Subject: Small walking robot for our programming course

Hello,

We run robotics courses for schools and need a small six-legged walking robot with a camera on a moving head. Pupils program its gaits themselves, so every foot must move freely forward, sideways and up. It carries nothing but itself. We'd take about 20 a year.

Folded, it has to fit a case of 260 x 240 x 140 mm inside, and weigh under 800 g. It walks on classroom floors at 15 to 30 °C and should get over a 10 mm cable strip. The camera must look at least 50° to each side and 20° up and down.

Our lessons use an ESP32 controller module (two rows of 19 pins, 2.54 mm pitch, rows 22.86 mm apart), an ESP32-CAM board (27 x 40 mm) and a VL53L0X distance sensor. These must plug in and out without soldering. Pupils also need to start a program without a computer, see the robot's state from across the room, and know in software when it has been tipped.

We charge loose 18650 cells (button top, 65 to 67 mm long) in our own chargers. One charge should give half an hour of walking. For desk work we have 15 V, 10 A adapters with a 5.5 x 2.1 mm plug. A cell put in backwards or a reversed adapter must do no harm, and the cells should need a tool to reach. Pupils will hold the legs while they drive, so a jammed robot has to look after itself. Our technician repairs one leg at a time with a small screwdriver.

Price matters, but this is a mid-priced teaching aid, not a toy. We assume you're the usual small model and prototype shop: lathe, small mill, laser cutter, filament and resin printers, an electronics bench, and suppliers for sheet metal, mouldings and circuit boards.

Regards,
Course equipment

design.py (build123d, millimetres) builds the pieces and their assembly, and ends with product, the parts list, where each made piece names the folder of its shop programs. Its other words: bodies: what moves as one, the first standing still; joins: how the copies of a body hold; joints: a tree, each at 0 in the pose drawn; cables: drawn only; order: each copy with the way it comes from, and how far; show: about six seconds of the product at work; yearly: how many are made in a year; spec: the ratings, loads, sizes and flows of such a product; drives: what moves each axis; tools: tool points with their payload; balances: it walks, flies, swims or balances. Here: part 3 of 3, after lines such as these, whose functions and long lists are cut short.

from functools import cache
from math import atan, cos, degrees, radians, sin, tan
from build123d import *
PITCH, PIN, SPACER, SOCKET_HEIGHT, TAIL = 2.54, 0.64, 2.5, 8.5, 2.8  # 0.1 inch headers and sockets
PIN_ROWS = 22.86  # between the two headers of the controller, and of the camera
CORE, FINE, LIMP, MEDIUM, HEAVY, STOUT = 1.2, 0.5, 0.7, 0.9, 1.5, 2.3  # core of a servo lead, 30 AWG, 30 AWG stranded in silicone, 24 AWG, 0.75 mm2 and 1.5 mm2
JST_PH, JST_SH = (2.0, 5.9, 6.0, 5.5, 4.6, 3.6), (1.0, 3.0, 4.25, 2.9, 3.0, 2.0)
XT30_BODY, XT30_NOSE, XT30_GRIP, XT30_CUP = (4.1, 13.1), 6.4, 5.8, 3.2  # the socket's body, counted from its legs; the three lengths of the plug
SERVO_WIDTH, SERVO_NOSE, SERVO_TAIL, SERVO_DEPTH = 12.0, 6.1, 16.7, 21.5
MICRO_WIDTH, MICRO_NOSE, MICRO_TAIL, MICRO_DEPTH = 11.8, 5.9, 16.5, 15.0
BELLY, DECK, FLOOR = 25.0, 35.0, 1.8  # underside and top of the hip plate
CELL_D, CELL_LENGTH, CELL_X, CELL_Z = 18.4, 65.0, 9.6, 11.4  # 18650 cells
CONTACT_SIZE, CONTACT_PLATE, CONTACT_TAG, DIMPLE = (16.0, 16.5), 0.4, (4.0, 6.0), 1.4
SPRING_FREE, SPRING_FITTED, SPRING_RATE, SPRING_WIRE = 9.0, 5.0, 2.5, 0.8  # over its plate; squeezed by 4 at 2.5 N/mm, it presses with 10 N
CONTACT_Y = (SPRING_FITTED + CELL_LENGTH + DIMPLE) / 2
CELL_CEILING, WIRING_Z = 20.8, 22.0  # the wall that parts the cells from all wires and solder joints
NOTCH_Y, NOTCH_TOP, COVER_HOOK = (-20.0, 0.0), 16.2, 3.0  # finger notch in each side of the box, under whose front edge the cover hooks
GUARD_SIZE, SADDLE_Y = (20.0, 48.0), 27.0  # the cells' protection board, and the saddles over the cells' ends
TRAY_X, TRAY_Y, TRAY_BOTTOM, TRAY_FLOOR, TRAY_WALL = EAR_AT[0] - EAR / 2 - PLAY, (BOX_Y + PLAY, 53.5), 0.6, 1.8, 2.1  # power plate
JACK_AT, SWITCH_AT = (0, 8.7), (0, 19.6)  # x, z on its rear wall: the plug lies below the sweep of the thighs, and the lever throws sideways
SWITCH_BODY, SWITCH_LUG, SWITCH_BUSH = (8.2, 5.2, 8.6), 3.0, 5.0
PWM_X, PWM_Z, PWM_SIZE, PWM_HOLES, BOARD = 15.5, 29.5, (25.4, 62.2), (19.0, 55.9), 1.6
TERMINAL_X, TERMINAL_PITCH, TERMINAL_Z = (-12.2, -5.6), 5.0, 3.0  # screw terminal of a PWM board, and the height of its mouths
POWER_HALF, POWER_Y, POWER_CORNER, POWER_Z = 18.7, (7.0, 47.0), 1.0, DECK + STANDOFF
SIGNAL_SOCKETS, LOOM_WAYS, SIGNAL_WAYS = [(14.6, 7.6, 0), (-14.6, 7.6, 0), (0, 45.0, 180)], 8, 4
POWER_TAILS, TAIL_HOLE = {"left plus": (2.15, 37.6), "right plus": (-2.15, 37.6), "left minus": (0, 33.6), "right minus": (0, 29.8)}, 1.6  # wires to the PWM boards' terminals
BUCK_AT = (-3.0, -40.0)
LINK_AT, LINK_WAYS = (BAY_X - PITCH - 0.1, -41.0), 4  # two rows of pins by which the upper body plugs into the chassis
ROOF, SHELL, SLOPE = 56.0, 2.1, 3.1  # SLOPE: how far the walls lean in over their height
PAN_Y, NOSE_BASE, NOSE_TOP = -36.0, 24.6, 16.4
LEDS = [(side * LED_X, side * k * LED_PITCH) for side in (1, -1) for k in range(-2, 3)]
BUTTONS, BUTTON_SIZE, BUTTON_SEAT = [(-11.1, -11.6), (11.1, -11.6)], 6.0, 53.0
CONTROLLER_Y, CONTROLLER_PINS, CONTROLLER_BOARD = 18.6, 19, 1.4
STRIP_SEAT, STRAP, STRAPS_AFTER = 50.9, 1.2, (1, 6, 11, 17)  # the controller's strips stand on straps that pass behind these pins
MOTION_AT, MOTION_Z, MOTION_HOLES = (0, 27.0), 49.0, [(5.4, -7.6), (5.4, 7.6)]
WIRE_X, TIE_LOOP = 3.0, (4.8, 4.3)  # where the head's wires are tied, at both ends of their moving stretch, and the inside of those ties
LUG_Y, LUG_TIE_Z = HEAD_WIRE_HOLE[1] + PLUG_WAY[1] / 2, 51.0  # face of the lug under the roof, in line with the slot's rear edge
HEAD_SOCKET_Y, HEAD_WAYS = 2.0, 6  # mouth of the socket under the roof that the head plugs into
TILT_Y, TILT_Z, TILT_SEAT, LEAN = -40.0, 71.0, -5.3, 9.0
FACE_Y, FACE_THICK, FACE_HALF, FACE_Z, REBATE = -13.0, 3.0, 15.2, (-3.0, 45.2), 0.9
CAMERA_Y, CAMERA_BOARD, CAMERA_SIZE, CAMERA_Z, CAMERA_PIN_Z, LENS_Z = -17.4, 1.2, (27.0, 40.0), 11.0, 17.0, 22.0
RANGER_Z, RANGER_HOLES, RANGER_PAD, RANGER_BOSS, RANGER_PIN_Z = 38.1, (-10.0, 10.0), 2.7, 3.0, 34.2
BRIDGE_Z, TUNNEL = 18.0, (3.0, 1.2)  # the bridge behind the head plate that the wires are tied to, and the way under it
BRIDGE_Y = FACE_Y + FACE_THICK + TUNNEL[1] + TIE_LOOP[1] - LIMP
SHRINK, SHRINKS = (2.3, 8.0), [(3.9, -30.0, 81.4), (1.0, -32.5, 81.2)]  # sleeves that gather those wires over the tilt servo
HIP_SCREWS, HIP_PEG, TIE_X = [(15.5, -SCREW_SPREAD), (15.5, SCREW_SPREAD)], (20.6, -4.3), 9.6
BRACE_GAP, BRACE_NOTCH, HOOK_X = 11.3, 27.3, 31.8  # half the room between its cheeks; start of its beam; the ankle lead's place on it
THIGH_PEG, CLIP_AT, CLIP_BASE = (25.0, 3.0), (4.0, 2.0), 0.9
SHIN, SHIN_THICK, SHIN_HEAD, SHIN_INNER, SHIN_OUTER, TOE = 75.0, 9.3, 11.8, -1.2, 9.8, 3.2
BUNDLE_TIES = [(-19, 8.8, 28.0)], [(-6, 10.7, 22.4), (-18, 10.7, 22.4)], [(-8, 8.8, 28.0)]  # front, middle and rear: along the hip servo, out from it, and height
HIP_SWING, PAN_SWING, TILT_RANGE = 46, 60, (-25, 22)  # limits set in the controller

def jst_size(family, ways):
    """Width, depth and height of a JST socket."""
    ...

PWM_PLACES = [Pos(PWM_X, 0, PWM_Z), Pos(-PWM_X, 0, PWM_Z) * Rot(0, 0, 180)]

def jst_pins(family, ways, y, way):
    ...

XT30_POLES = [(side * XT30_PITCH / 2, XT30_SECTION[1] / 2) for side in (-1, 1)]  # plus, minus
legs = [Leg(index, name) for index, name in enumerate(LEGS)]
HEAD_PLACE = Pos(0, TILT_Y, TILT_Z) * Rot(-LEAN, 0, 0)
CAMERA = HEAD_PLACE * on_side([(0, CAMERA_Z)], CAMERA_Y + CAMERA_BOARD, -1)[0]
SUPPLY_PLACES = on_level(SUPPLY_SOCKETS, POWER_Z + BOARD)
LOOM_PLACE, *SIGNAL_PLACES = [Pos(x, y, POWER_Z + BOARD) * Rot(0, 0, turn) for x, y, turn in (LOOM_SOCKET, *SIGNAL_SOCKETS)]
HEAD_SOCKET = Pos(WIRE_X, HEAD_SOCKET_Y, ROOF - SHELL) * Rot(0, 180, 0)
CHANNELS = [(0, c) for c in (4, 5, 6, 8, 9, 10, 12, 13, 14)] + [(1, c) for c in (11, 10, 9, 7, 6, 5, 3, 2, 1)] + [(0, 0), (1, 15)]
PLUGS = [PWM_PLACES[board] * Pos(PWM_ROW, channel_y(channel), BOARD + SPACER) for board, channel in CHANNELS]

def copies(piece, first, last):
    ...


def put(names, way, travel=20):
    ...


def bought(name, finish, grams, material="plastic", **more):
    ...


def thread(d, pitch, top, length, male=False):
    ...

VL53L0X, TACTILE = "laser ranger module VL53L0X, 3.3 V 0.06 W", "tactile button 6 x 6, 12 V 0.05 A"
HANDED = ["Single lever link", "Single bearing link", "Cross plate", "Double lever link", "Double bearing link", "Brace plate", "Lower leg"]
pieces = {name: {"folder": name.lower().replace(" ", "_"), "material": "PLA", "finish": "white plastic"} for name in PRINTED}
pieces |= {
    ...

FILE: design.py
    "Cover insert": {"bought": "INSERT M2x4"},
    "Cover screw": bought("countersunk cross-head screw ISO 7046 M2 x 6", "zinc steel", 0.15, "steel", threads=thread(2, 0.4, -1, 5, male=True)),
    "Board spacer": bought("nylon spacer 4 x 2.2 x 4", "white plastic", 0.05, "PA6"),
    "Board washer": {"bought": "NYLON M2"},
    "Protection board": bought("self-resetting protection board for two lithium cells in series, 48 x 20, 7.4 V 20 A", "green plastic", 3.5, "FR4"),
    "Step-down module": bought("step-down converter module, 5 V 3 A, input up to 23 volts", "#1c4fa0 plastic", 1.5, "FR4"),
    "LED": bought("addressable RGB LED WS2812B, 5 x 5, 5 V 0.2 W", "#ece6d4 plastic", 0.1),
    "Button": bought(TACTILE, "black plastic", 0.25),
    "Button cover": bought(TACTILE, "steel", 0.05, "steel"),
    "Power switch": bought("sub-miniature toggle switch SMTS-103, on-off-on, with short lever, 125 V 3 A", "steel", 2.0, "steel", threads=thread(SWITCH_BUSH, 0.5, 5.6, 5.6, male=True)),
    "Switch nut": bought("panel nut M5 x 0.5", "nickel", 0.4, "brass", threads=thread(SWITCH_BUSH, 0.5, 2, 2)),
    "Socket nut": bought("panel nut M8 x 1", "nickel", 0.6, "brass", threads=thread(8, 1, 2, 2)),
    "DC socket": bought("high-current panel DC socket 5.5 x 2.1, M8, 24 V 10 A", "nickel", 3.5, "brass", threads=thread(8, 1, 0, 8, male=True)),
    "Cell": {"bought": "CELL 18650", "grams": 45},  # unprotected, 3000 mAh and 20 A, with a button top, 65 to 67 long
    "Plus contact": bought("18650 battery contact plate 16.5 x 16, nickel-plated, 20 A", "nickel", 1.0, "brass"),
    "Spring contact": bought(f"18650 battery spring contact 16.5 x 16, nickel-plated steel, free height {SPRING_FREE} mm, {SPRING_RATE} N/mm", "nickel", 1.3, "spring steel", flexible=True),
    "Spring braid": bought("tinned copper braid 2.5 x 0.5, 0.75 mm2, 15 mm long", "steel", 0.1, "copper", flexible=True),
}

CASE, OUTPUT = ("Leg servo", "Leg servo middle"), ("Leg servo output", "Leg horn", "Horn screw")
CAMERA_PARTS = [f"Camera {part}-1" for part in ("board", "card holder", "connector", "flash", "lens", "ribbon")]
RANGER_PARTS, CONTROLLER_PARTS = ["Ranger-1", "Ranger sensor-1"], ["Controller-1", "Controller shield-1", "Controller port-1"]
BOARD_SOCKETS = [*copies("Supply socket", 1, 2), "Loom socket-1", *copies("Signal socket", 1, 3)]
FROM_ABOVE, FROM_BELOW = (0, 0, 1), (0, 0, -1)
FACING, BEHIND = (0, -cos(radians(LEAN)), sin(radians(LEAN))), (0, cos(radians(LEAN)), -sin(radians(LEAN)))

bodies = {
    "chassis": ["Hip plate-1"],
    "turntable": ["Turntable-1", "Horn clamp-1", "Head horn-1", "Head servo output-1", "Horn screw-19", "Head servo-2", *copies("Clamp screw", 1, 2), *copies("Head servo screw", 3, 4),
                  *copies("Shrink sleeve", 1, 2)],
    "head": ["Head plate-1", "Ranger spacer-1", "Pivot cheek-1", "Horn cheek-1", "Head horn-2", "Head servo output-2", "Horn screw-20", "Ranger socket-1", "Wire tie-2",
             *CAMERA_PARTS, *RANGER_PARTS, *copies("Camera socket", 1, 2), *copies("Cheek screw", 1, 4), *copies("Ranger screw", 1, 2)],
}
joints = [
    {"name": "pan", "type": "hinge", "on": "chassis", "moves": "turntable", "at": [0, PAN_Y, ROOF], "axis": [0, 0, 1], "range": [-PAN_SWING, PAN_SWING]},
    {"name": "tilt", "type": "hinge", "on": "turntable", "moves": "head", "at": [0, TILT_Y, TILT_Z], "axis": [1, 0, 0], "range": [LEAN + end for end in TILT_RANGE]},
]
# The servos are sold with a stall torque only, at 6 V for the legs; half of it stands as the rated one
drives = [{"joint": name, "by": [f"Head servo-{k}", f"Head servo output-{k}"], "rated": 0.03, "peak": 0.06, "speed": 600} for k, name in ((1, "pan"), (2, "tilt"))]
joins = [
    *[[name, "Upper body-1", "glue"] for name in copies("LED", 1, 10) + copies("Button", 1, 2) + copies("Controller socket", 1, 2) + ["Head socket-1"]],
    *[[name, "Head plate-1", "glue"] for name in copies("Camera socket", 1, 2) + ["Ranger socket-1"]],
    *[[name, "Battery box-1", "glue"] for name in copies("Plus contact", 1, 2) + copies("Spring contact", 1, 2)],
    *[[f"Spring braid-{k}", f"Spring contact-{k}", "solder"] for k in (1, 2)], *[[name, "Power board-1", "solder"] for name in BOARD_SOCKETS],
    ["Wire tie-1", "Upper body-1", "tie"], ["Wire tie-2", "Head plate-1", "tie"],
    ["Step-down module-1", "Hip plate-1", "glue"], ["Protection board-1", "Battery box-1", "glue"], ["Head horn-2", "Horn cheek-1", "glue"],
    ["Body header-1", "Hip plate-1", "glue"], ["Body socket-1", "Upper body-1", "glue"],  # each is located by its printed seat
    ["Head horn-1", "Turntable-1", "press"], *[[name, "Battery box-1", "press"] for name in copies("Cover insert", 1, 2)],  # the inserts are pressed in hot
    ["Body socket-1", "Body header-1", "press"], *[[name.replace("socket", "plug"), name, "press"] for name in [*BOARD_SOCKETS, "Head socket-1"]],
    *[["Controller-1", name, "press"] for name in copies("Controller socket", 1, 2)],
    *[["Camera board-1", name, "press"] for name in copies("Camera socket", 1, 2)], ["Ranger-1", "Ranger socket-1", "press"],
    *[[f"Servo plug-{k + 1}", f"PWM board-{board + 1}", "press"] for k, (board, _) in enumerate(CHANNELS)],
]

order = [
    put("Hip plate-1", FROM_ABOVE),
    # Box and power plate are wired on the bench; their plugs go up through the hip plate
    *[{"group": f"spring contact {k}", "steps": [put(f"Spring contact-{k}", FROM_ABOVE), {"put": [f"Spring braid-{k}"], "in_place": "threaded"}]} for k in (1, 2)],
    {"group": "battery box", "steps": [put("Battery box-1", FROM_ABOVE), put(copies("Cover insert", 1, 2), FROM_BELOW), put([*copies("Plus contact", 1, 2), "Protection board-1"], FROM_ABOVE, 25),
                                       *[put(f"@spring contact {k}", FROM_ABOVE, 25) for k in (1, 2)]]},
    put("@battery box", FROM_BELOW), put(copies("Box screw", 1, 4), FROM_ABOVE),
    {"group": "power plate", "steps": [put("Power plate-1", FROM_ABOVE), put("DC socket-1", (0, 1, 0)), put("Socket nut-1", (0, -1, 0)),
                                       put("Power switch-1", (0, -1, 0)), put("Switch nut-1", (0, 1, 0))]},
    put("@power plate", (0, 1, 0), 30), put(copies("Body screw", 1, 2), FROM_BELOW),
    put(["Step-down module-1", "Body header-1", *copies("PWM board", 1, 2)], FROM_ABOVE), put(copies("PWM screw", 1, 8), FROM_ABOVE),
    # The power board goes in with only its four tails, which the PWM boards' terminals take; everything else plugs into it
    {"group": "power board", "steps": [put("Power board-1", FROM_ABOVE), put(BOARD_SOCKETS, FROM_ABOVE)]},
    put(copies("Board spacer", 1, 3), FROM_ABOVE), put("@power board", FROM_ABOVE), put(copies("Board washer", 1, 3), FROM_ABOVE), put(copies("Spacer screw", 1, 3), FROM_ABOVE),
    {"put": [*copies("Supply plug", 1, 2), "Signal plug-3"], "path": [[0, XT30_NOSE + 0.5, 0], [0, 0, 20]]},
    {"put": ["Loom plug-1", *copies("Signal plug", 1, 2)], "path": [[0, -6, 0], [0, 0, 20]]},
]

for leg in legs:
    hip, thigh, shin = (f"{leg.name} {link}" for link in ("hip link", "thigh", "lower leg"))
    horn_side, idle_side = leg.way(0, 1, 0), leg.way(0, -1, 0)
    caps = [leg.copy(f"{joint} bearing") for joint in ("Hip", "Knee", "Ankle")]
    bodies[hip] = [*map(leg.handed, HANDED[:3]), caps[1], leg.copy("Lever tie"), *leg.at_joint(0, *OUTPUT), *leg.at_joint(1, *CASE), *leg.tabs(1), *leg.screws(1, 4)]
    bodies[thigh] = [*map(leg.handed, HANDED[3:6]), leg.copy("Leg clip"), *leg.at_joint(1, *OUTPUT), *leg.at_joint(2, *OUTPUT), *leg.screws(5, 11)]
    bodies[shin] = [leg.handed("Lower leg"), caps[2], *leg.at_joint(2, *CASE), *leg.tabs(2)]
    # Positive is forward at a hip, down at a knee and outward at an ankle. A knee goes all the way down only with its ankle opened.
    swing = leg.side * leg.swing
    joints += [
        {"name": f"{leg.name} hip", "type": "hinge", "on": "chassis", "moves": hip, "at": list(leg.horns[0].position), "axis": [0, 0, leg.side], "range": [-HIP_SWING - swing, HIP_SWING - swing]},
        {"name": f"{leg.name} knee", "type": "hinge", "on": hip, "moves": thigh, "at": list(leg.thigh.position), "axis": leg.way(0, leg.side, 0), "range": [-leg.drop, 180 - leg.drop],
         "after": {f"{leg.name} ankle": 90}},
        {"name": f"{leg.name} ankle", "type": "hinge", "on": thigh, "moves": shin, "at": list(leg.shin.position), "axis": leg.way(0, -leg.side, 0), "range": [0, 180]},
    ]
    for k, joint in enumerate(("hip", "knee", "ankle")):
        drives.append({"joint": f"{leg.name} {joint}", "by": leg.at_joint(k, "Leg servo", "Leg servo output"), "rated": 0.17, "peak": 0.34, "speed": 750})
        joins.append([caps[k], *leg.at_joint(k, "Leg servo"), "glue"])
    joins += [[*leg.at_joint(k, "Leg horn"), leg.handed(f"{link} lever link"), "press"] for k, link in enumerate(("Single", "Double", "Double"))]
    joins += [[leg.copy("Leg clip"), leg.handed("Double bearing link"), "glue"], [leg.copy("Lever tie"), leg.handed("Single lever link"), "tie"]]
    # Each servo gets its bearing piece first, and slides into its window from the open side
    units = [f"{leg.name} {joint} servo" for joint in ("hip", "knee", "ankle")]
    order += [{"group": units[k], "steps": [put(leg.at_joint(k, *CASE, "Leg servo output"), FROM_ABOVE), put(caps[k], idle_side if k else FROM_BELOW)]} for k in range(3)]
    order += [
        put(f"@{units[0]}", Plane(leg.servos[0]).y_dir * leg.open_side), put(leg.tabs(0), FROM_ABOVE),
        {"group": shin, "steps": [put(leg.handed("Lower leg"), FROM_ABOVE), put(f"@{units[2]}", leg.way(-1, 0, 0)), put(leg.tabs(2), horn_side)]},
        {"group": thigh, "steps": [
            put(leg.handed("Double lever link"), FROM_ABOVE), put(leg.at_joint(1, "Leg horn") + leg.at_joint(2, "Leg horn"), idle_side),
            put(leg.handed("Brace plate"), idle_side), put(leg.screws(5, 8), horn_side),
            {"put": [f"@{shin}"], "path": [leg.way(0, -3.6, 0), leg.way(40, 0, 0)]}, put(leg.at_joint(2, "Horn screw"), horn_side)]},
        {"group": hip, "steps": [
            put(leg.handed("Single lever link"), FROM_ABOVE), put(leg.at_joint(0, "Leg horn"), FROM_BELOW), put(leg.handed("Cross plate"), FROM_BELOW), put(leg.screws(1, 2), FROM_ABOVE),
            put(f"@{units[1]}", leg.way(1, 0, 0)), put(leg.tabs(1), horn_side),
            {"put": [f"@{thigh}"], "path": [leg.way(0, 3.6, 0), leg.way(0, 0, 70)]}, put(leg.at_joint(1, "Horn screw"), horn_side),
            put(leg.handed("Double bearing link"), idle_side), put(leg.screws(9, 11), idle_side), put(leg.copy("Leg clip"), idle_side),
            {"put": [leg.copy("Lever tie")], "in_place": "tied"}]},
        put(f"@{hip}", FROM_ABOVE, 100), put(leg.at_joint(0, "Horn screw"), FROM_ABOVE),
        put(leg.handed("Single bearing link"), FROM_BELOW), put(leg.screws(3, 4), FROM_BELOW),
    ]

order += [
    *[put(copies("Servo plug", 1, 18)[k::2], FROM_ABOVE) for k in (0, 1)], {"put": copies("Bundle tie", 1, 8), "in_place": "tied"},
    {"group": "turntable", "steps": [put("Turntable-1", FROM_ABOVE), put("Head horn-1", FROM_BELOW), put("Horn clamp-1", FROM_BELOW), put(copies("Clamp screw", 1, 2), FROM_BELOW)]},
    {"group": "horn cheek", "steps": [put("Horn cheek-1", FROM_ABOVE), put("Head horn-2", (1, 0, 0))]},
    {"group": "face", "steps": [
        put("Head plate-1", FROM_ABOVE), put(copies("Camera socket", 1, 2) + ["Ranger socket-1"], BEHIND), put("Ranger spacer-1", FACING),
        put(RANGER_PARTS, FACING), put(copies("Ranger screw", 1, 2), FACING), put(CAMERA_PARTS, FACING), {"put": ["Wire tie-2"], "in_place": "tied"}]},
    # The upper body gets its head and is wired while it is open; it then plugs into the chassis
    {"group": "upper body", "steps": [
        put("Upper body-1", FROM_ABOVE), put(copies("Controller socket", 1, 2) + copies("Button", 1, 2) + copies("Button cover", 1, 2), FROM_ABOVE), put(copies("LED", 1, 10), FROM_BELOW, 25),
        put(["Motion sensor-1", "Body socket-1", "Head socket-1"], FROM_BELOW), put(copies("Board screw", 1, 2), FROM_BELOW),
        put(["Head servo-1", "Head servo output-1"], FROM_BELOW, 30), put(copies("Head servo screw", 1, 2), FROM_BELOW), put(CONTROLLER_PARTS, FROM_ABOVE),
        put("@turntable", FROM_ABOVE, 40), put("Horn screw-19", FROM_ABOVE, 30),
        put(["Head servo-2", "Head servo output-2"], FROM_ABOVE, 30), put(copies("Head servo screw", 3, 4), (-1, 0, 0)),
        {"put": ["@horn cheek"], "path": [[-6, 0, 0], [0, 0, 50]]}, put("Horn screw-20", (-1, 0, 0), 10),
        put("@face", FACING, 40), put(copies("Cheek screw", 1, 2), (-1, 0, 0), 10),
        {"put": ["Pivot cheek-1"], "path": [[6, 0, 0], [0, 0, 50]]}, put(copies("Cheek screw", 3, 4), (1, 0, 0), 10),
        {"put": copies("Shrink sleeve", 1, 2), "in_place": "threaded"}, {"put": ["Head plug-1"], "path": [[0, -4, 0], [0, 0, -25]]}, {"put": ["Wire tie-1"], "in_place": "tied"},
        put("Insulating sheet-1", FROM_BELOW), put(copies("Sheet screw", 1, 4), FROM_BELOW)]},
    put(copies("Servo plug", 19, 20), FROM_ABOVE), put("@upper body", FROM_ABOVE, 70), put(copies("Body screw", 3, 4), FROM_BELOW), put("Body screw-5", FROM_ABOVE, 30),
    put(copies("Cell", 1, 2), FROM_BELOW, 30), {"put": ["Battery cover-1"], "path": [[0, COVER_HOOK + 0.1, 0], [0, 0, -20]]}, put(copies("Cover screw", 1, 2), FROM_BELOW),
]


# Supply rails
#   Cells, 7.4 V, 20 A: two 18650 cells in series, through their protection board, 1.5 mm2 wires, an XT30 plug and a 25 A fuse.
#   Adapter, 15 V, 10 A: through the socket, 0.75 mm2 wires, an XT30 plug and a 10 A fuse. It doesn't charge: the cells come out for that.
#       Each supply has two transistors back to back, and the toggle turns on one pair or neither. So neither supply can feed the other,
#       no body diode carries a load, and a reversed adapter is blocked.
#   Legs, 6 V, 2 x 9.5 A: a step-down regulator with 35 A transistors for each side, set to limit at about 15 A, by 0.75 mm2 tails to the 13 A terminal of its PWM board.
#       With all eighteen servos stalled and the 5 V rail at its most, the supply gives 133 W: 19 A from cells sagged to 7 V, or 8.9 A from the adapter.
#       The power board sheds 1 W for each 22 K. It loses 0.5 W in walking, and 1.4 W (55 C in a room at 25 C) with all servos at their rated torque.
#       At 60 C its thermostat shuts both regulators off, within a minute of a full stall, and tells the controller, which then leaves the legs limp.
#       The board stands on nylon, 2 mm or more from any PLA, in the draught from the power plate to the roof's vents.
#   5 V, 3 A: the step-down module, behind a 2 A fuse; by the body plug for the controller, camera, ten LEDs and, by their red cores, the two head servos; 2 A at most.
#   3.3 V, 0.3 A: the controller's regulator, for the logic of the PWM boards, the motion sensor and the ranger.
# Drivers and inputs
#   Each servo has its own bridge and potentiometer, and takes its pulses by its flat lead from the PWM channel in CHANNELS.
#   The PWM boards (0x40 on the left; 0x41 on the right, by a link over A0), motion sensor (0x68) and ranger (0x29) share the I2C pair.
#   Buttons, LED data, output enable, battery sense and the thermostat's run line have a pin each.
#   There are no brakes or fans. The switch cuts every drive, the enable line stops all pulses, and the controller stops at a battery of 6.6 V.
#   The leg servos' leads are sold 257 long, and each route takes 238 to 256 of that: what a hip doesn't need is wound round its servo.
BROWN, RED, YELLOW, BLACK, BLUE, GREEN, ORANGE, VIOLET = (f"{c} plastic" for c in ("#4a2420", "#cc2a18", "#eeb022", "#181818", "#2858c0", "#2c8a4a", "#f07020", "#50309a"))
X, Y, Z = Vector(1, 0, 0), Vector(0, 1, 0), Vector(0, 0, 1)


def wire(d, finish, *stops):
    """A cable that runs smoothly through its stops: points of the chassis, or (body, point)."""
    stops = [(stop[0], Vector(stop[1])) if len(tuple(stop)) == 2 else ("chassis", Vector(stop)) for stop in stops]
    chords = [b[1] - a[1] for a, b in zip(stops, stops[1:])]
    ways = [(a / a.dot(a) + b / b.dot(b)).normalized() if a.length < 2 * b.length < 4 * a.length else (a * b.dot(b) + b * a.dot(a)).normalized() for a, b in zip(chords, chords[1:])]
    ends = [2 * chord.normalized().dot(way) * chord.normalized() - way for chord, way in zip((chords[0], chords[-1]), ways[:1] + ways[-1:])] or chords * 2
    return {"d": d, "finish": finish, "through": [[body, [round(v, 2) for v in point], [round(v, 3) for v in way.normalized()]] for (body, point), way in zip(stops, [ends[0], *ways, ends[1]])]}


def stops_on(body, place, side, *rows):
    """Stops of a flat lead, each a point and the way from its brown to its yellow core, given as for a right leg."""
    plane = Plane(place)
    world = lambda v: plane.from_local_coords((v[0], side * v[1], v[2]))
    return [(body, world(point), (world(tuple(across)) - plane.origin).normalized() * CORE) for point, across in rows]


def flat_lead(stops, red_end=None):
    """Three cores side by side. With red_end, the red one leaves the others before the plug."""
    cores = [[(body, point + across * k) for body, point, across in stops] for k in (-1, 0, 1)]
    if red_end:
        cores[1] = cores[1][:-4] + list(red_end)
    return [wire(CORE, finish, *core) for finish, core in zip((BROWN, RED, YELLOW), cores)]


def into_plug(number, last):
    """The arch from a stop beside the plugs over into the top of one."""
    _, start, across = last
    top = (PLUGS[number] * Pos(0, 0, 14)).position
    row = X * (-PITCH if top.X > 0 else PITCH)
    arch = lambda share, height: ("chassis", top + Vector(start.X - top.X, start.Y - top.Y, 0) * share + Z * height, row + (across - row) * share)
    return [arch(0.85, 2.9), arch(0.5, 4.2), arch(0.15, 2.9), arch(0, 0)]


def up_the_slot(leg, joint, y, way):
    """Through the floor of the hip plate at y, and up between the plugs and the wall."""
    rise = stops_on("chassis", Location(), 1, *[((-leg.side * x, y, z), way * Y) for x, z in ((29.8, 26), (29.8, 35), (28.7, 46.9))])
    return rise + into_plug(3 * leg.index + joint, rise[-1])


def round_the_servo(layer):
    """Stops of one turn of a hip lead under its arm: along the closed side, round the tail, and back by the open side to the nose."""
    out, inset = (layer + 1) * (CORE + 0.05), 1.6
    side, end, tail, nose = SERVO_WIDTH / 2 + out, SERVO_WIDTH / 2 - inset, -SERVO_TAIL - out - 0.3, SERVO_NOSE + out + 0.9
    flank = [(SERVO_NOSE - inset, side), (-6, side - 0.55), (inset - SERVO_TAIL, side)]
    plan = [*[(x, -y) for x, y in flank], (tail, -end), (tail, end), *flank[::-1], (nose, end), (nose, -end)]
    return [((x, y, BELLY - 2), -Z) for x, y in plan]


def leg_leads(leg):
    hip, thigh, shin = (f"{leg.name} {link}" for link in ("hip link", "thigh", "lower leg"))
    row = leg.index % 3
    on_body = lambda *rows: stops_on("chassis", Rot(0, 0, 90 + 90 * leg.side), -leg.side, *rows)  # x outward, y to the rear
    on_seat = lambda *rows: stops_on("chassis", leg.servos[0] * Pos(0, 0, -DECK), leg.open_side, *rows)  # y to the open side
    coil = lambda body, *rows: stops_on(body, leg.hip, leg.side, *[((r * cos(radians(a)), -r * sin(radians(a)), z), -Z) for a, r, z in rows])
    slots = ((-22.8, -19.0, -15.2), (-6.5, 9.5, 13.5), (24.6, 5.6, 17.5))[row]

    # Hip: up out of its bearing piece, twice round its servo, and along the closed side under the arm
    own = on_seat(((6.7, 0, 15.5), -Y), ((6.8, -0.4, 19.2), -Y), ((7.2, -5.4, 22.8), -Y * 0.2 - Z), *round_the_servo(0), *round_the_servo(1),
                  ((4, -9.6, 21.2), -Z), ((-5, -9.4, 19.4), -Z), ((-11, -8.85, 19.3), -Z), ((-17, -8.85, 19.3), -Z))
    own += on_body(*([((24, -31, 20.6), -Z), ((28.6, -25.5, 21.8), Y * 0.6 - Z)],
                     [((38, -7.6, 20), Y * 0.7 - Z), ((32.5, -6.6, 21.5), Y)],
                     [((24, 31.5, 20.4), -Z), ((28.6, 27.2, 21.8), -Y * 0.6 - Z)])[row]) + up_the_slot(leg, 0, slots[0], -1 if row == 2 else 1)

    # Knee: round the foot of its servo, up its outer side, along the lever, and round the hip's output, with its slack on the inner side
    knee = stops_on(hip, leg.hip, leg.side, ((24, -15.2, 18.4), -X), ((24.4, -14.4, 15.8), -X), ((28.5, -11.2, 15.2), -X), ((32.2, -9.5, 18.5), -X), ((32.4, -9.3, 26), -X),
                    ((32.2, -9.2, 39.6), -X), ((29.3, -9, 44.4), -X - Z), ((22, -8.4, 48), -Z), ((14, -8.2, 48.75), -Z), ((TIE_X - 2, -8.2, 48.7), -Z))
    if row < 2:
        knee += coil(hip, (90, 8.4, 47), (135, 9.3, 45.4), (180, 10, 44.5), (225, 9.1, 44.2), (270, 7.4, 44.1), (315, 6.7, 44), (360, 6.7, 43.6))
        knee += coil("chassis", (405, 6.7, 42.8), (450, 7.4, 41.6), (495, 9.6, 40.5), (540, 10.6, 40.2), (585, 9.6, 40.2), (630, 7.4, 40.2), (675, 6.7, 40.2), (720, 6.7, 40.2))
        x, y, z = BUNDLE_TIES[row][0]
        knee += on_seat(*([((1, 7.4, 39.4), -Z + X * 0.3), ((-7, 8.4, 34), -Z + X * 0.6), ((x + 4, y - 0.6, z + 0.3), -Z), ((x - 2, y - 0.6, z - 0.2), -Z)],
                          [((3, 7.6, 38.8), -Z + X * 0.6), ((0.4, 9.4, 28.6), -Z + X), ((x + 2.2, y - 0.6, z + 0.4), -Z), ((-12, y - 0.6, z), -Z), ((-20, y - 0.6, z), -Z)])[row])
        knee += on_body(*([((38, -27, 23.3), -Z), ((31.8, -20.5, 21.7), Y - Z)], [((37, 9.9, 22), Y * 0.7 - Z), ((32.3, 9.5, 22.2), Y)])[row])
    else:
        knee += coil(hip, (80, 8.6, 48))
        knee += coil("chassis", (135, 8.6, 45.6), (185, 12.5, 43.6), (225, 15.5, 41.4))
        knee += on_seat(((-3, 11.5, 39.4), -Z - X), ((1.5, 10.4, 34), -X), ((-4.5, 8.8, 28.4), Z), ((-11, 8.8, 27.9), Z))
        knee += on_body(((39.6, 33, 24.6), Z), ((37, 21, 17), Z), ((33, 7, 13), Z), ((28, -2, 13), Z), ((24.4, 2, 15), Z), ((26.6, 8, 19), Z + Y * 0.4))
    knee += up_the_slot(leg, 1, slots[1], 1)

    # Ankle: over the head of the lower leg, in a loop to the brace, under its hook, through the crest, down the clip and in a loop to the body
    ankle = stops_on(shin, leg.shin, leg.side, ((0, -15.8, 6.7), X), ((0, -12.2, 7.4), X), ((-0.8, -8.2, 10.8), X), ((-2, -3.5, 12.9), X), ((-3.8, 1.5, 12.9), X + Z * 0.2))
    ankle += stops_on(thigh, leg.thigh, leg.side, ((52.5, 12.6, 4.4), -Z), ((44, 14.6, 8), -Z), ((37, 11.5, 9.5), -Z - X * 0.3), ((32.4, 5, 8.4), -X - Z * 0.3),
                      ((HOOK_X, -1.5, 7.8), -X), ((29.5, -12, 8.3), -X), ((27.9, -20.5, 9.7), -X), ((25, -25.4, 9), Z - X * 0.6), ((17, -25.2, 5.2), Z),
                      ((CLIP_AT[0] + 4, -24, 2.1), Z), ((CLIP_AT[0] - 3.5, -24, CLIP_AT[1]), Z), ((-7, -24.4, 4.5), Z + X))
    ankle += stops_on("chassis", leg.hip, leg.side, ((9, -25, 12), Z))
    if row < 2:
        x, y, z = BUNDLE_TIES[row][-1]
        ankle += on_seat(*([((-8.5, 25, 7.5), Z + Y * 0.5), ((-8, 16.5, 8.5), Z - Y), ((-7.5, 12, 16), -Y), ((-10.5, 10.8, z - 3), Z - Y * 0.6), ((x + 1.5, y + 0.7, z), Z), ((x - 2.5, y + 0.6, z - 0.3), Z)],
                           [((-4, 29.5, 11), Z), ((-11, 26, 14), Z), ((-9.6, 17, 19.5), Z), ((x + 4, y + 0.8, z - 0.2), Z), ((x - 3, y + 0.8, z), Z)])[row])
        ankle += on_body(*([((39.5, -25, 22.4), Z), ((32.5, -16.5, 20.8), Z - Y)], [((37, 13, 20.4), Z - Y * 0.7), ((32, 13.5, 21.4), -Y)])[row]) + up_the_slot(leg, 2, slots[2], -1)
    else:
        ankle += on_body(((12.4, 61, 9.5), Z), ((16.5, 53, 8.5), Z), ((22.2, 44.5, 9), Z), ((22.8, 36, 10.2), Z), ((24, 23, 12.5), Z), ((27.6, 17.5, 19), Z + Y * 0.6)) + up_the_slot(leg, 2, slots[2], 1)
    return flat_lead(own) + flat_lead(knee) + flat_lead(ankle)


def pin(side, number):
    """The tail of a socket under the controller, counted from the front."""
    return Vector(side * PIN_ROWS / 2, CONTROLLER_Y + (number - (CONTROLLER_PINS + 1) / 2) * PITCH, STRIP_SEAT - TAIL + 0.8)


def from_jst(place, family, ways, way):
    """Where a wire leaves the back of a plug, and a stop just beyond."""
    *_, outside = family
    return [(place * jst_pins(family, ways, -outside - run, 1)[way]).position for run in (0, 0.6)]


def into_xt30(place, pole, aside=0.0):
    """Back along the floor of the rear bay, from that far aside, and up in a half turn into a solder cup."""
    x, z = XT30_POLES[pole]
    cup, radius = (place * Pos(x, XT30_BODY[1] + XT30_GRIP + XT30_CUP, z)).position, 3 * STOUT
    return [cup + Vector(aside * (a / 180) ** 2, radius * sin(radians(a)), radius * (cos(radians(a)) - 1)) for a in (180, 135, 90, 45, 0)]


def link(way, upper):
    """The tail of one way of the body plug, counted from the rear: on the socket above, or on the header below."""
    z = DECK + SOCKET_HEIGHT + TAIL if upper else DECK - SPACER - TAIL
    return Vector(LINK_AT[0] + (way % 2 - 0.5) * PITCH, LINK_AT[1] + ((LINK_WAYS - 1) / 2 - way // 2) * PITCH, z)


def on_head(x, y, z):
    return "head", (HEAD_PLACE * Pos(x, y, z)).position


cables = [core for leg in legs for core in leg_leads(leg)]

# Supply: the contacts' tags to the protection board, and that, the socket and the toggle each to its plug on the power board
TAG_Y, GUARD_END, WIRES_Z = CONTACT_Y - CONTACT_TAG[1] / 2, GUARD_SIZE[1] / 2 - 0.4, WIRING_Z + CONTACT_PLATE + STOUT / 2
JACK_LUGS = [Vector(JACK_AT[0] + x, TRAY_Y[1] - 11.5, JACK_AT[1] + z) for x, z in ((-2.6, 2.0), (0, 3.3))]  # pin, sleeve
FIVE_VOLTS, GROUND = pin(1, 19), pin(1, 14)
for pole, (side, finish) in enumerate(((-1, RED), (1, BLACK))):
    cables += [wire(STOUT, finish, (side * CELL_X, TAG_Y, WIRES_Z), (side * (CELL_X - 0.2), 28, WIRES_Z), (side * (CELL_X - 1.2), GUARD_END, WIRES_Z + 0.2)),
               wire(STOUT, finish, *[(side * STOUT / 2 + x, y, WIRES_Z + z) for x, y, z in ((0, GUARD_END, 0.2), (0, 28, 0.7), (0, 33.4, 3.0), (1 + side / 4, 39, 5.1))], *into_xt30(SUPPLY_PLACES[0], pole, -4 - 2 * pole)),
               wire(HEAVY, finish, JACK_LUGS[pole], *([(-7, 41.4, 13.4), (-9.2, 40.4, 19), (-9.6, 40.2, 25.2)], [(-3.6, 40.8, 14.8), (-6, 40.2, 19.6), (-6.2, 40.2, 25.2)])[pole], *into_xt30(SUPPLY_PLACES[1], pole, 1 - pole))]
cables += [wire(STOUT, RED, *[(x, y, WIRES_Z) for x, y in ((-CELL_X, -TAG_Y), (-7.2, -27.2), (0, -25.6), (7.2, -27.2), (CELL_X, -TAG_Y))]),
           wire(MEDIUM, BLUE, (CELL_X + 1.7, 1.5 - TAG_Y, WIRES_Z - 0.7), (11.2, -26.6, WIRES_Z - 0.4), (9, 0.6 - GUARD_END, WIRES_Z))]  # the link between the cells, and its tap
for way, finish in enumerate((BLUE, BLACK, YELLOW)):  # cells, common, adapter
    back, beyond = from_jst(SIGNAL_PLACES[2], JST_SH, SIGNAL_WAYS, way)
    lug = Vector(SWITCH_AT[0] + (1 - way) * PITCH, TRAY_Y[1] - TRAY_WALL - SWITCH_BODY[2] - SWITCH_LUG / 2, SWITCH_AT[1] + 0.75)
    cables.append(wire(LIMP, finish, lug, (lug.X * 0.8, 42, 22.8), (back.X - 0.6, 45.6, 24.8), (back.X, 48.8, 29.6), (back.X, 49.1, 36), (back.X, 49, 40), beyond - Z * 0.1, back))

# The power board's four tails pass its post, and swing across the gap between the PWM boards into their screw terminals
for name, finish, board, y, lane, z in (("left plus", RED, 0, 1, 1, 35.0), ("left minus", BLACK, 0, -1, 1, 32.2), ("right plus", RED, 1, 1, -1, 36.4), ("right minus", BLACK, 1, -1, -1, 33.4)):
    start, end = Vector(*POWER_TAILS[name], POWER_Z), (PWM_PLACES[board] * Pos(TERMINAL_X[0] + 1.5, y * TERMINAL_PITCH / 2, BOARD + TERMINAL_Z)).position
    down = [start + Vector(lane * 0.2, -1.2, -0.65 * (POWER_Z - z)), (start.X / 2 + lane * 1.3, start.Y - 4.6, z + 0.2)]
    cables.append(wire(HEAVY, finish, start, *down, (lane * 3.1, 23.4, z), (lane * 3.0, 17, z), (lane * 0.6, 11.6, z), (-lane * 1.0, end.Y + 4.6, z), (lane * 0.6, end.Y + 1.1, (z + end.Z) / 2), end - X * lane * 1.6, end))

# Each PWM board has a pigtail for enable, clock, data and 3.3 V, from its front pads to a plug on the power board; its ground comes by the terminal
PWM_END = PWM_SIZE[1] / 2 - 1.6
for side, place in zip((1, -1), SIGNAL_PLACES):
    for way, finish in enumerate((GREEN, YELLOW, BLUE, ORANGE)):
        start, (back, beyond) = Vector(side * (PWM_X + (way - 1.5) * PITCH), -PWM_END, PWM_Z + BOARD), from_jst(place, JST_SH, SIGNAL_WAYS, way)
        lane, z = side * (13 + 1.2 * way), 33.4 + 0.8 * way
        cables.append(wire(LIMP, finish, start, (start.X / 3 + lane / 1.5, 2.6 - PWM_END, z), (lane, -18, z), (back.X, -7, z + 0.6), (back.X, 0.6, 40), beyond, back))
cables.append(wire(FINE, "steel", *[(PWM_PLACES[1] * Pos(x, 22, BOARD + z)).position for x, z in ((-11, 0), (-10, 0.5), (-9, 0))]))  # the address link over A0

# The loom runs over the terminals and under the pan servo: two cores to the step-down module, and six to the body plug
BUCK_IN, BUCK_OUT = ([Vector(BUCK_AT[0] + x, BUCK_AT[1] + y, BELLY + FLOOR + 1.2) for y in (4, -4)] for x in (-7.3, 7.3))
LOGIC, LOGIC_GROUND, CLOCK, DATA = BUS = [(ORANGE, pin(1, 1)), (BLACK, pin(-1, 1)), (YELLOW, pin(-1, 3)), (BLUE, pin(-1, 6))]
SIGNALS = [(VIOLET, pin(1, 3)), (GREEN, pin(1, 9)), CLOCK, DATA, LOGIC, (BROWN, pin(1, 10))]  # battery sense, enable, clock, data, 3.3 V and run


def loom(way):
    back, beyond = from_jst(LOOM_PLACE, JST_PH, LOOM_WAYS, way)
    x, z = back.X * 0.3, 0.9 * (way % 2)
    return [back, beyond, (back.X * 0.75, -2.6, 42.4 + z / 2), (x * 1.3, -8 - z, 37.6 + z / 2), (x, -11.6 - z / 2, 31.4 + z), (x, -17, 28.6 + z), (x, -23, 28.4 + z), (x, -28.4, 28.4 + z)]


def to_tail(tail, z, *stops):
    """Along the inside of a strip, and across to one of its tails."""
    along = [Vector(stops[-1][0], tail.Y - 7, z)] if tail.X > 0 and tail.Y > 8 else []
    return [*stops, *along, Vector(tail.X * 0.78, tail.Y - 1.4, z), tail]


cables += [
    wire(MEDIUM, RED, *loom(0), (-4.6, -32.8, 29.4), (-9, -34.2, 30), BUCK_IN[0]),
    wire(MEDIUM, BLACK, *loom(1), (-3.8, -33.6, 30.8), (-10.6, -37.6, 31.4), (-11.4, -41.6, 30.6), BUCK_IN[1]),
    wire(MEDIUM, RED, BUCK_OUT[0], (5, -34.6, 31), (8.6, -33.8, 31.6), (10.6, -35.4, 30.8), link(0, False)),
    wire(MEDIUM, BLACK, BUCK_OUT[1], (4.6, -40, 32), (6.8, -33.4, 32.8), (11.8, -33, 31.4), link(1, False)),
    wire(MEDIUM, RED, link(0, True), (11.6, -31, 48), (12.6, -19, 47.7), *[(12.8, y, 47.8) for y in (-6, 8, 22, 32, 38)], FIVE_VOLTS),
    wire(MEDIUM, BLACK, link(1, True), (13, -31, 48.4), (13.4, -19, 48.6), *[(12.8, y, 48.8) for y in (-6, 8, 19, 25)], GROUND),
]
for way, (finish, tail) in enumerate(SIGNALS, 2):
    lane, rise, z = LINK_AT[0] + (way % 2 - 0.5) * PITCH, 0.75 * (way // 2 - 2), 47.8 + 0.2 * (way - 2)
    cables += [wire(LIMP, finish, *loom(way), (3 + 0.3 * way, -33.6 + 0.25 * way, 28.2 - rise), (lane - 2, -33.6, 28.1 - rise), (lane, -36.6, 28.1 - rise), link(way, False) + Vector(0, 1.2, -0.8), link(way, False)),
               wire(FINE, finish, *to_tail(tail, z, link(way, True), (lane, -35, 49.4 + rise), (8.6 + 0.4 * way, -28, 49), (5.8 + 0.55 * way, -19, 48.4), (5.8 + 0.55 * way, -9, z)))]

# The motion sensor and the buttons
for k, (finish, tail) in enumerate(BUS):
    hole, z = Vector(-6.5, MOTION_AT[1] + (k - 3.5) * PITCH, MOTION_Z + BOARD), 49.8 - 0.3 * k
    cables.append(wire(FINE, finish, hole, hole + Vector(0.5 * k, -2.4, 1.6), (0.8 * k - 6.5, 15, 51.4), (tail.X / 2, tail.Y + 3, z), tail))
for (x, y), side in zip(BUTTONS, (-1, 1)):
    for k, (finish, tail) in enumerate(((BLUE, pin(side, 8)), LOGIC_GROUND)):
        foot = Vector(x + side * (2.25 - 4.5 * k), y + 2.25 - 4.5 * k, BUTTON_SEAT - 3.2)
        onward = [(side * 7.6, -6.4, 49.2)] if k else [(side * 13.7, -2, 48.6), (side * 13.5, 6, 48.4), (side * 12.8, 11, 48.4)]
        cables.append(wire(FINE, finish, foot, foot + Vector(0, 1.6, -1.0), *onward, tail))

# The chain of LEDs: 5 V, data and ground from the controller, forward down the left side, across and back up the right
chain = [Vector(x, y, ROOF - SHELL) for x, y in LEDS[4::-1] + LEDS[:4:-1]]
for k, (finish, tail) in enumerate(((RED, FIVE_VOLTS), (GREEN, pin(1, 15)), (BLACK, GROUND))):
    aside = X * (k - 1) * 1.8
    cables.append(wire(FINE, finish, tail, (15, tail.Y - 2, 49), (18.3 + 0.6 * k, 26.6, 51), chain[0] + aside + Y * 2.2))
    for a, b in zip(chain, chain[1:]):
        if a.X == b.X:
            step = (b - a).normalized() * 2.2
            cables.append(wire(FINE, finish, a + aside + step, (a + b) / 2 + aside - Z * 1.2, b + aside - step))
        else:
            across = [(side * x, y, z - 0.6 * k) for side, way in ((1, 1), (-1, -1)) for x, y, z in ((16, -25, 51.4), (7.5, -18.6, 46))[::way]]
            cables.append(wire(FINE, finish, a + aside - Y * 2.2, *across, b - aside - Y * 2.2))

# The head's six stranded wires are tied to its bridge, lie in an easy arch over the tilt servo, are tied again under the roof, and end in a plug.
# Only the 71 mm between the ties move, and the furthest pose asks 66 of them
socket_end = CAMERA_Y + CAMERA_BOARD + SPACER + SOCKET_HEIGHT + TAIL
head_wires = [(finish, ((k - 2.5) * PITCH, FACE_Y - RANGER_PAD + SPACER + SOCKET_HEIGHT + TAIL, RANGER_PIN_Z), tail) for k, (finish, tail) in enumerate(BUS)]
head_wires[:0] = [(finish, (-PIN_ROWS / 2, socket_end, CAMERA_PIN_Z + (2.5 + k) * PITCH), tail) for k, (finish, tail) in enumerate(((BLACK, GROUND), (RED, FIVE_VOLTS)))]
for k, (finish, start, tail) in enumerate(head_wires):
    x, on_bridge, on_lug = WIRE_X + (k - 2.5) * LIMP, BRIDGE_Y + LIMP / 2, LUG_Y - LIMP / 2
    core = Vector(SHRINKS[k < 3]) + Vector((k % 3 - 1) * 0.36, 0, 0.42 if k % 3 == 1 else -0.21)  # three in each sleeve
    lane, out = 0.9 + (k - 2.5) * 0.4, 0.6 * (k % 2)
    back, beyond = from_jst(HEAD_SOCKET, JST_SH, HEAD_WAYS, HEAD_WAYS - 1 - k)
    cables.append(wire(LIMP, finish, on_head(*start), on_head((start[0] + x) / 2, -1.8, (start[2] + BRIDGE_Z + 7) / 2), *[on_head(x, on_bridge + y, BRIDGE_Z + z) for y, z in ((0.6, 4.8), (0.1, 2.2), (0, 0), (0.1, -2.2))],
                       on_head((x + core.X) / 2, -2.8, BRIDGE_Z - 6), *[("turntable", core + Y * share * SHRINK[1]) for share in (-0.5, -0.3, 0.3, 0.5)],
                       (lane + 0.8, -17, 83.6 + out), (lane, -8.6 + out, 79.4 + out), (lane, -6.4 + out, 69.4), ((lane + x) / 2, -9.6 + out / 2, 60.6), (x, on_lug, ROOF - 1), (x, on_lug, LUG_TIE_Z - 2),
                       (x, -10.2, 46.6), (x, -6.6, 47.2), (back.X, -3.4, 51.2), beyond, back))
    rear = Vector(back.X, HEAD_SOCKET_Y + jst_size(JST_SH, HEAD_WAYS)[1], back.Z)
    onward = [(7.4 + 0.8 * k, 13, 48.6), (7.6 + 0.8 * k, 17, 48.2), (9, tail.Y - 4, 48.2)] if tail.Y > MOTION_AT[1] else [(rear.X + tail.X / 6, 11, 51), (rear.X + tail.X / 2.8, 9.6, 49.7), (tail.X * 0.64, (tail.Y + 9) / 2, 49)]
    cables.append(wire(LIMP, finish, rear, rear + Vector(0, 2.4, -0.3), *onward, tail))

# The head servos' leads are long enough to be unplugged with the upper body lifted; their red cores go to its 5 V
on_wires = LUG_Y - LIMP - CORE / 2
tilt_lead = stops_on("turntable", Pos(0, TILT_Y, TILT_Z), 1, ((7.2, -MICRO_NOSE, 0), X), ((7.2, -9.2, -1.0), X), ((7.0, -10.2, -4.8), X), ((6.0, -6, -7.6), X), ((4.6, 4, -7.6), X), ((6.1, 19, -7.2), X))
tilt_lead += stops_on("chassis", Location(), 1, ((6, -17.6, 68.8), X), ((5.4, -12.4, 71.8), X), ((5, -8.6, 67), X), ((WIRE_X + 0.4, on_wires + 0.4, 59), X), ((WIRE_X, on_wires, ROOF - 2), X),
                      ((WIRE_X, on_wires, LUG_TIE_Z - 2), X), ((2, -13.4, 44.6), X + Y), ((-2.4, -13.6, 42), Y), ((-7.6, -16.4, 41.6), Y - Z), ((-9.8, -22, 42), -Z), ((-11.2, -24.9, 42), -Z),
                      ((-14, -26.1, 42), -Z), ((-16.8, -24.9, 41.9), -Z), ((-18, -21.5, 41.6), -Z), ((-18, -12, 41.6), -Z), ((-16.4, -4, 42.4), -Z), ((-11.4, -2, 43.8), -Z), ((-9.2, -7.6, 45), -Z), ((-14.5, -15.5, 46.2), -Z + X))
cables += flat_lead(tilt_lead + into_plug(19, tilt_lead[-1]), red_end=[(-11, -19.4, 46), (-5, -17.4, 43), (4, -16.5, 42.5), (8.5, -24, 46.5), link(0, True)])
pan_lead = stops_on("chassis", Location(), 1, ((0, PAN_Y - MICRO_NOSE, 36.4), -Z), ((-2, -45.8, 37), -Z), ((-7.5, -46, 37.6), -Z), ((-9.6, -38, 37.4), -Z), ((-9, -22, 36), -Z), ((-4, -15.5, 35.4), -Z),
                    ((3.6, -16.2, 36.4), -Z), ((8.4, -22.5, 39.5), -Z), ((14.5, -27, 46), -Z - X))
cables += flat_lead(pan_lead + into_plug(18, pan_lead[-1]), red_end=[(13, -31.5, 48.4), link(0, True)])


def stance(knee, ankle, hips=lambda leg: 0, lifted=(), lift=0):
    """Joint values for all legs, with the knee counted from upright, the ankle from folded and the hip from its centre."""
    move = {}
    for leg in legs:
        up = lift * (leg.index in lifted)
        move |= {f"{leg.name} hip": hips(leg) - leg.side * leg.swing, f"{leg.name} knee": knee - up - leg.drop, f"{leg.name} ankle": ankle - up}
    return move


STANDING, TRIPODS = (40, 40), ((0, 2, 4), (1, 3, 5))
show = [{"move": stance(*STANDING) | {"tilt": LEAN}, "seconds": 1.2}]
for up, down in (TRIPODS, TRIPODS[::-1]) * 2:
    show += [{"move": stance(*STANDING, lifted=up, lift=20), "seconds": 0.35}, {"move": stance(*STANDING, lambda leg: 13 if leg.index in up else -13), "seconds": 0.35}]
show += [{"move": stance(*STANDING) | {"pan": 55, "tilt": 25}, "seconds": 0.7}, {"move": {"pan": -55, "tilt": -10}, "seconds": 0.9}, {"move": {"pan": 0, "tilt": LEAN}, "seconds": 0.5}]

product = {
    "name": "Six-legged walking robot with camera head",
    "yearly": 20,
    "pieces": pieces, "bodies": bodies, "joins": joins, "joints": joints, "drives": drives,
    "tools": [*[{"on": leg.handed("Lower leg"), "at": list((leg.shin * Pos(SHIN_INNER + TOE, 0, -SHIN)).position), "payload_kg": 0} for leg in legs],
              {"on": "Camera lens-1", "at": list((CAMERA * Pos(0, LENS_Z - CAMERA_Z, 9.3)).position), "payload_kg": 0}],
    "balances": True,
    "cables": cables, "order": order, "show": show,
    "spec": {"grams": 650, "volts": 7.4},
}
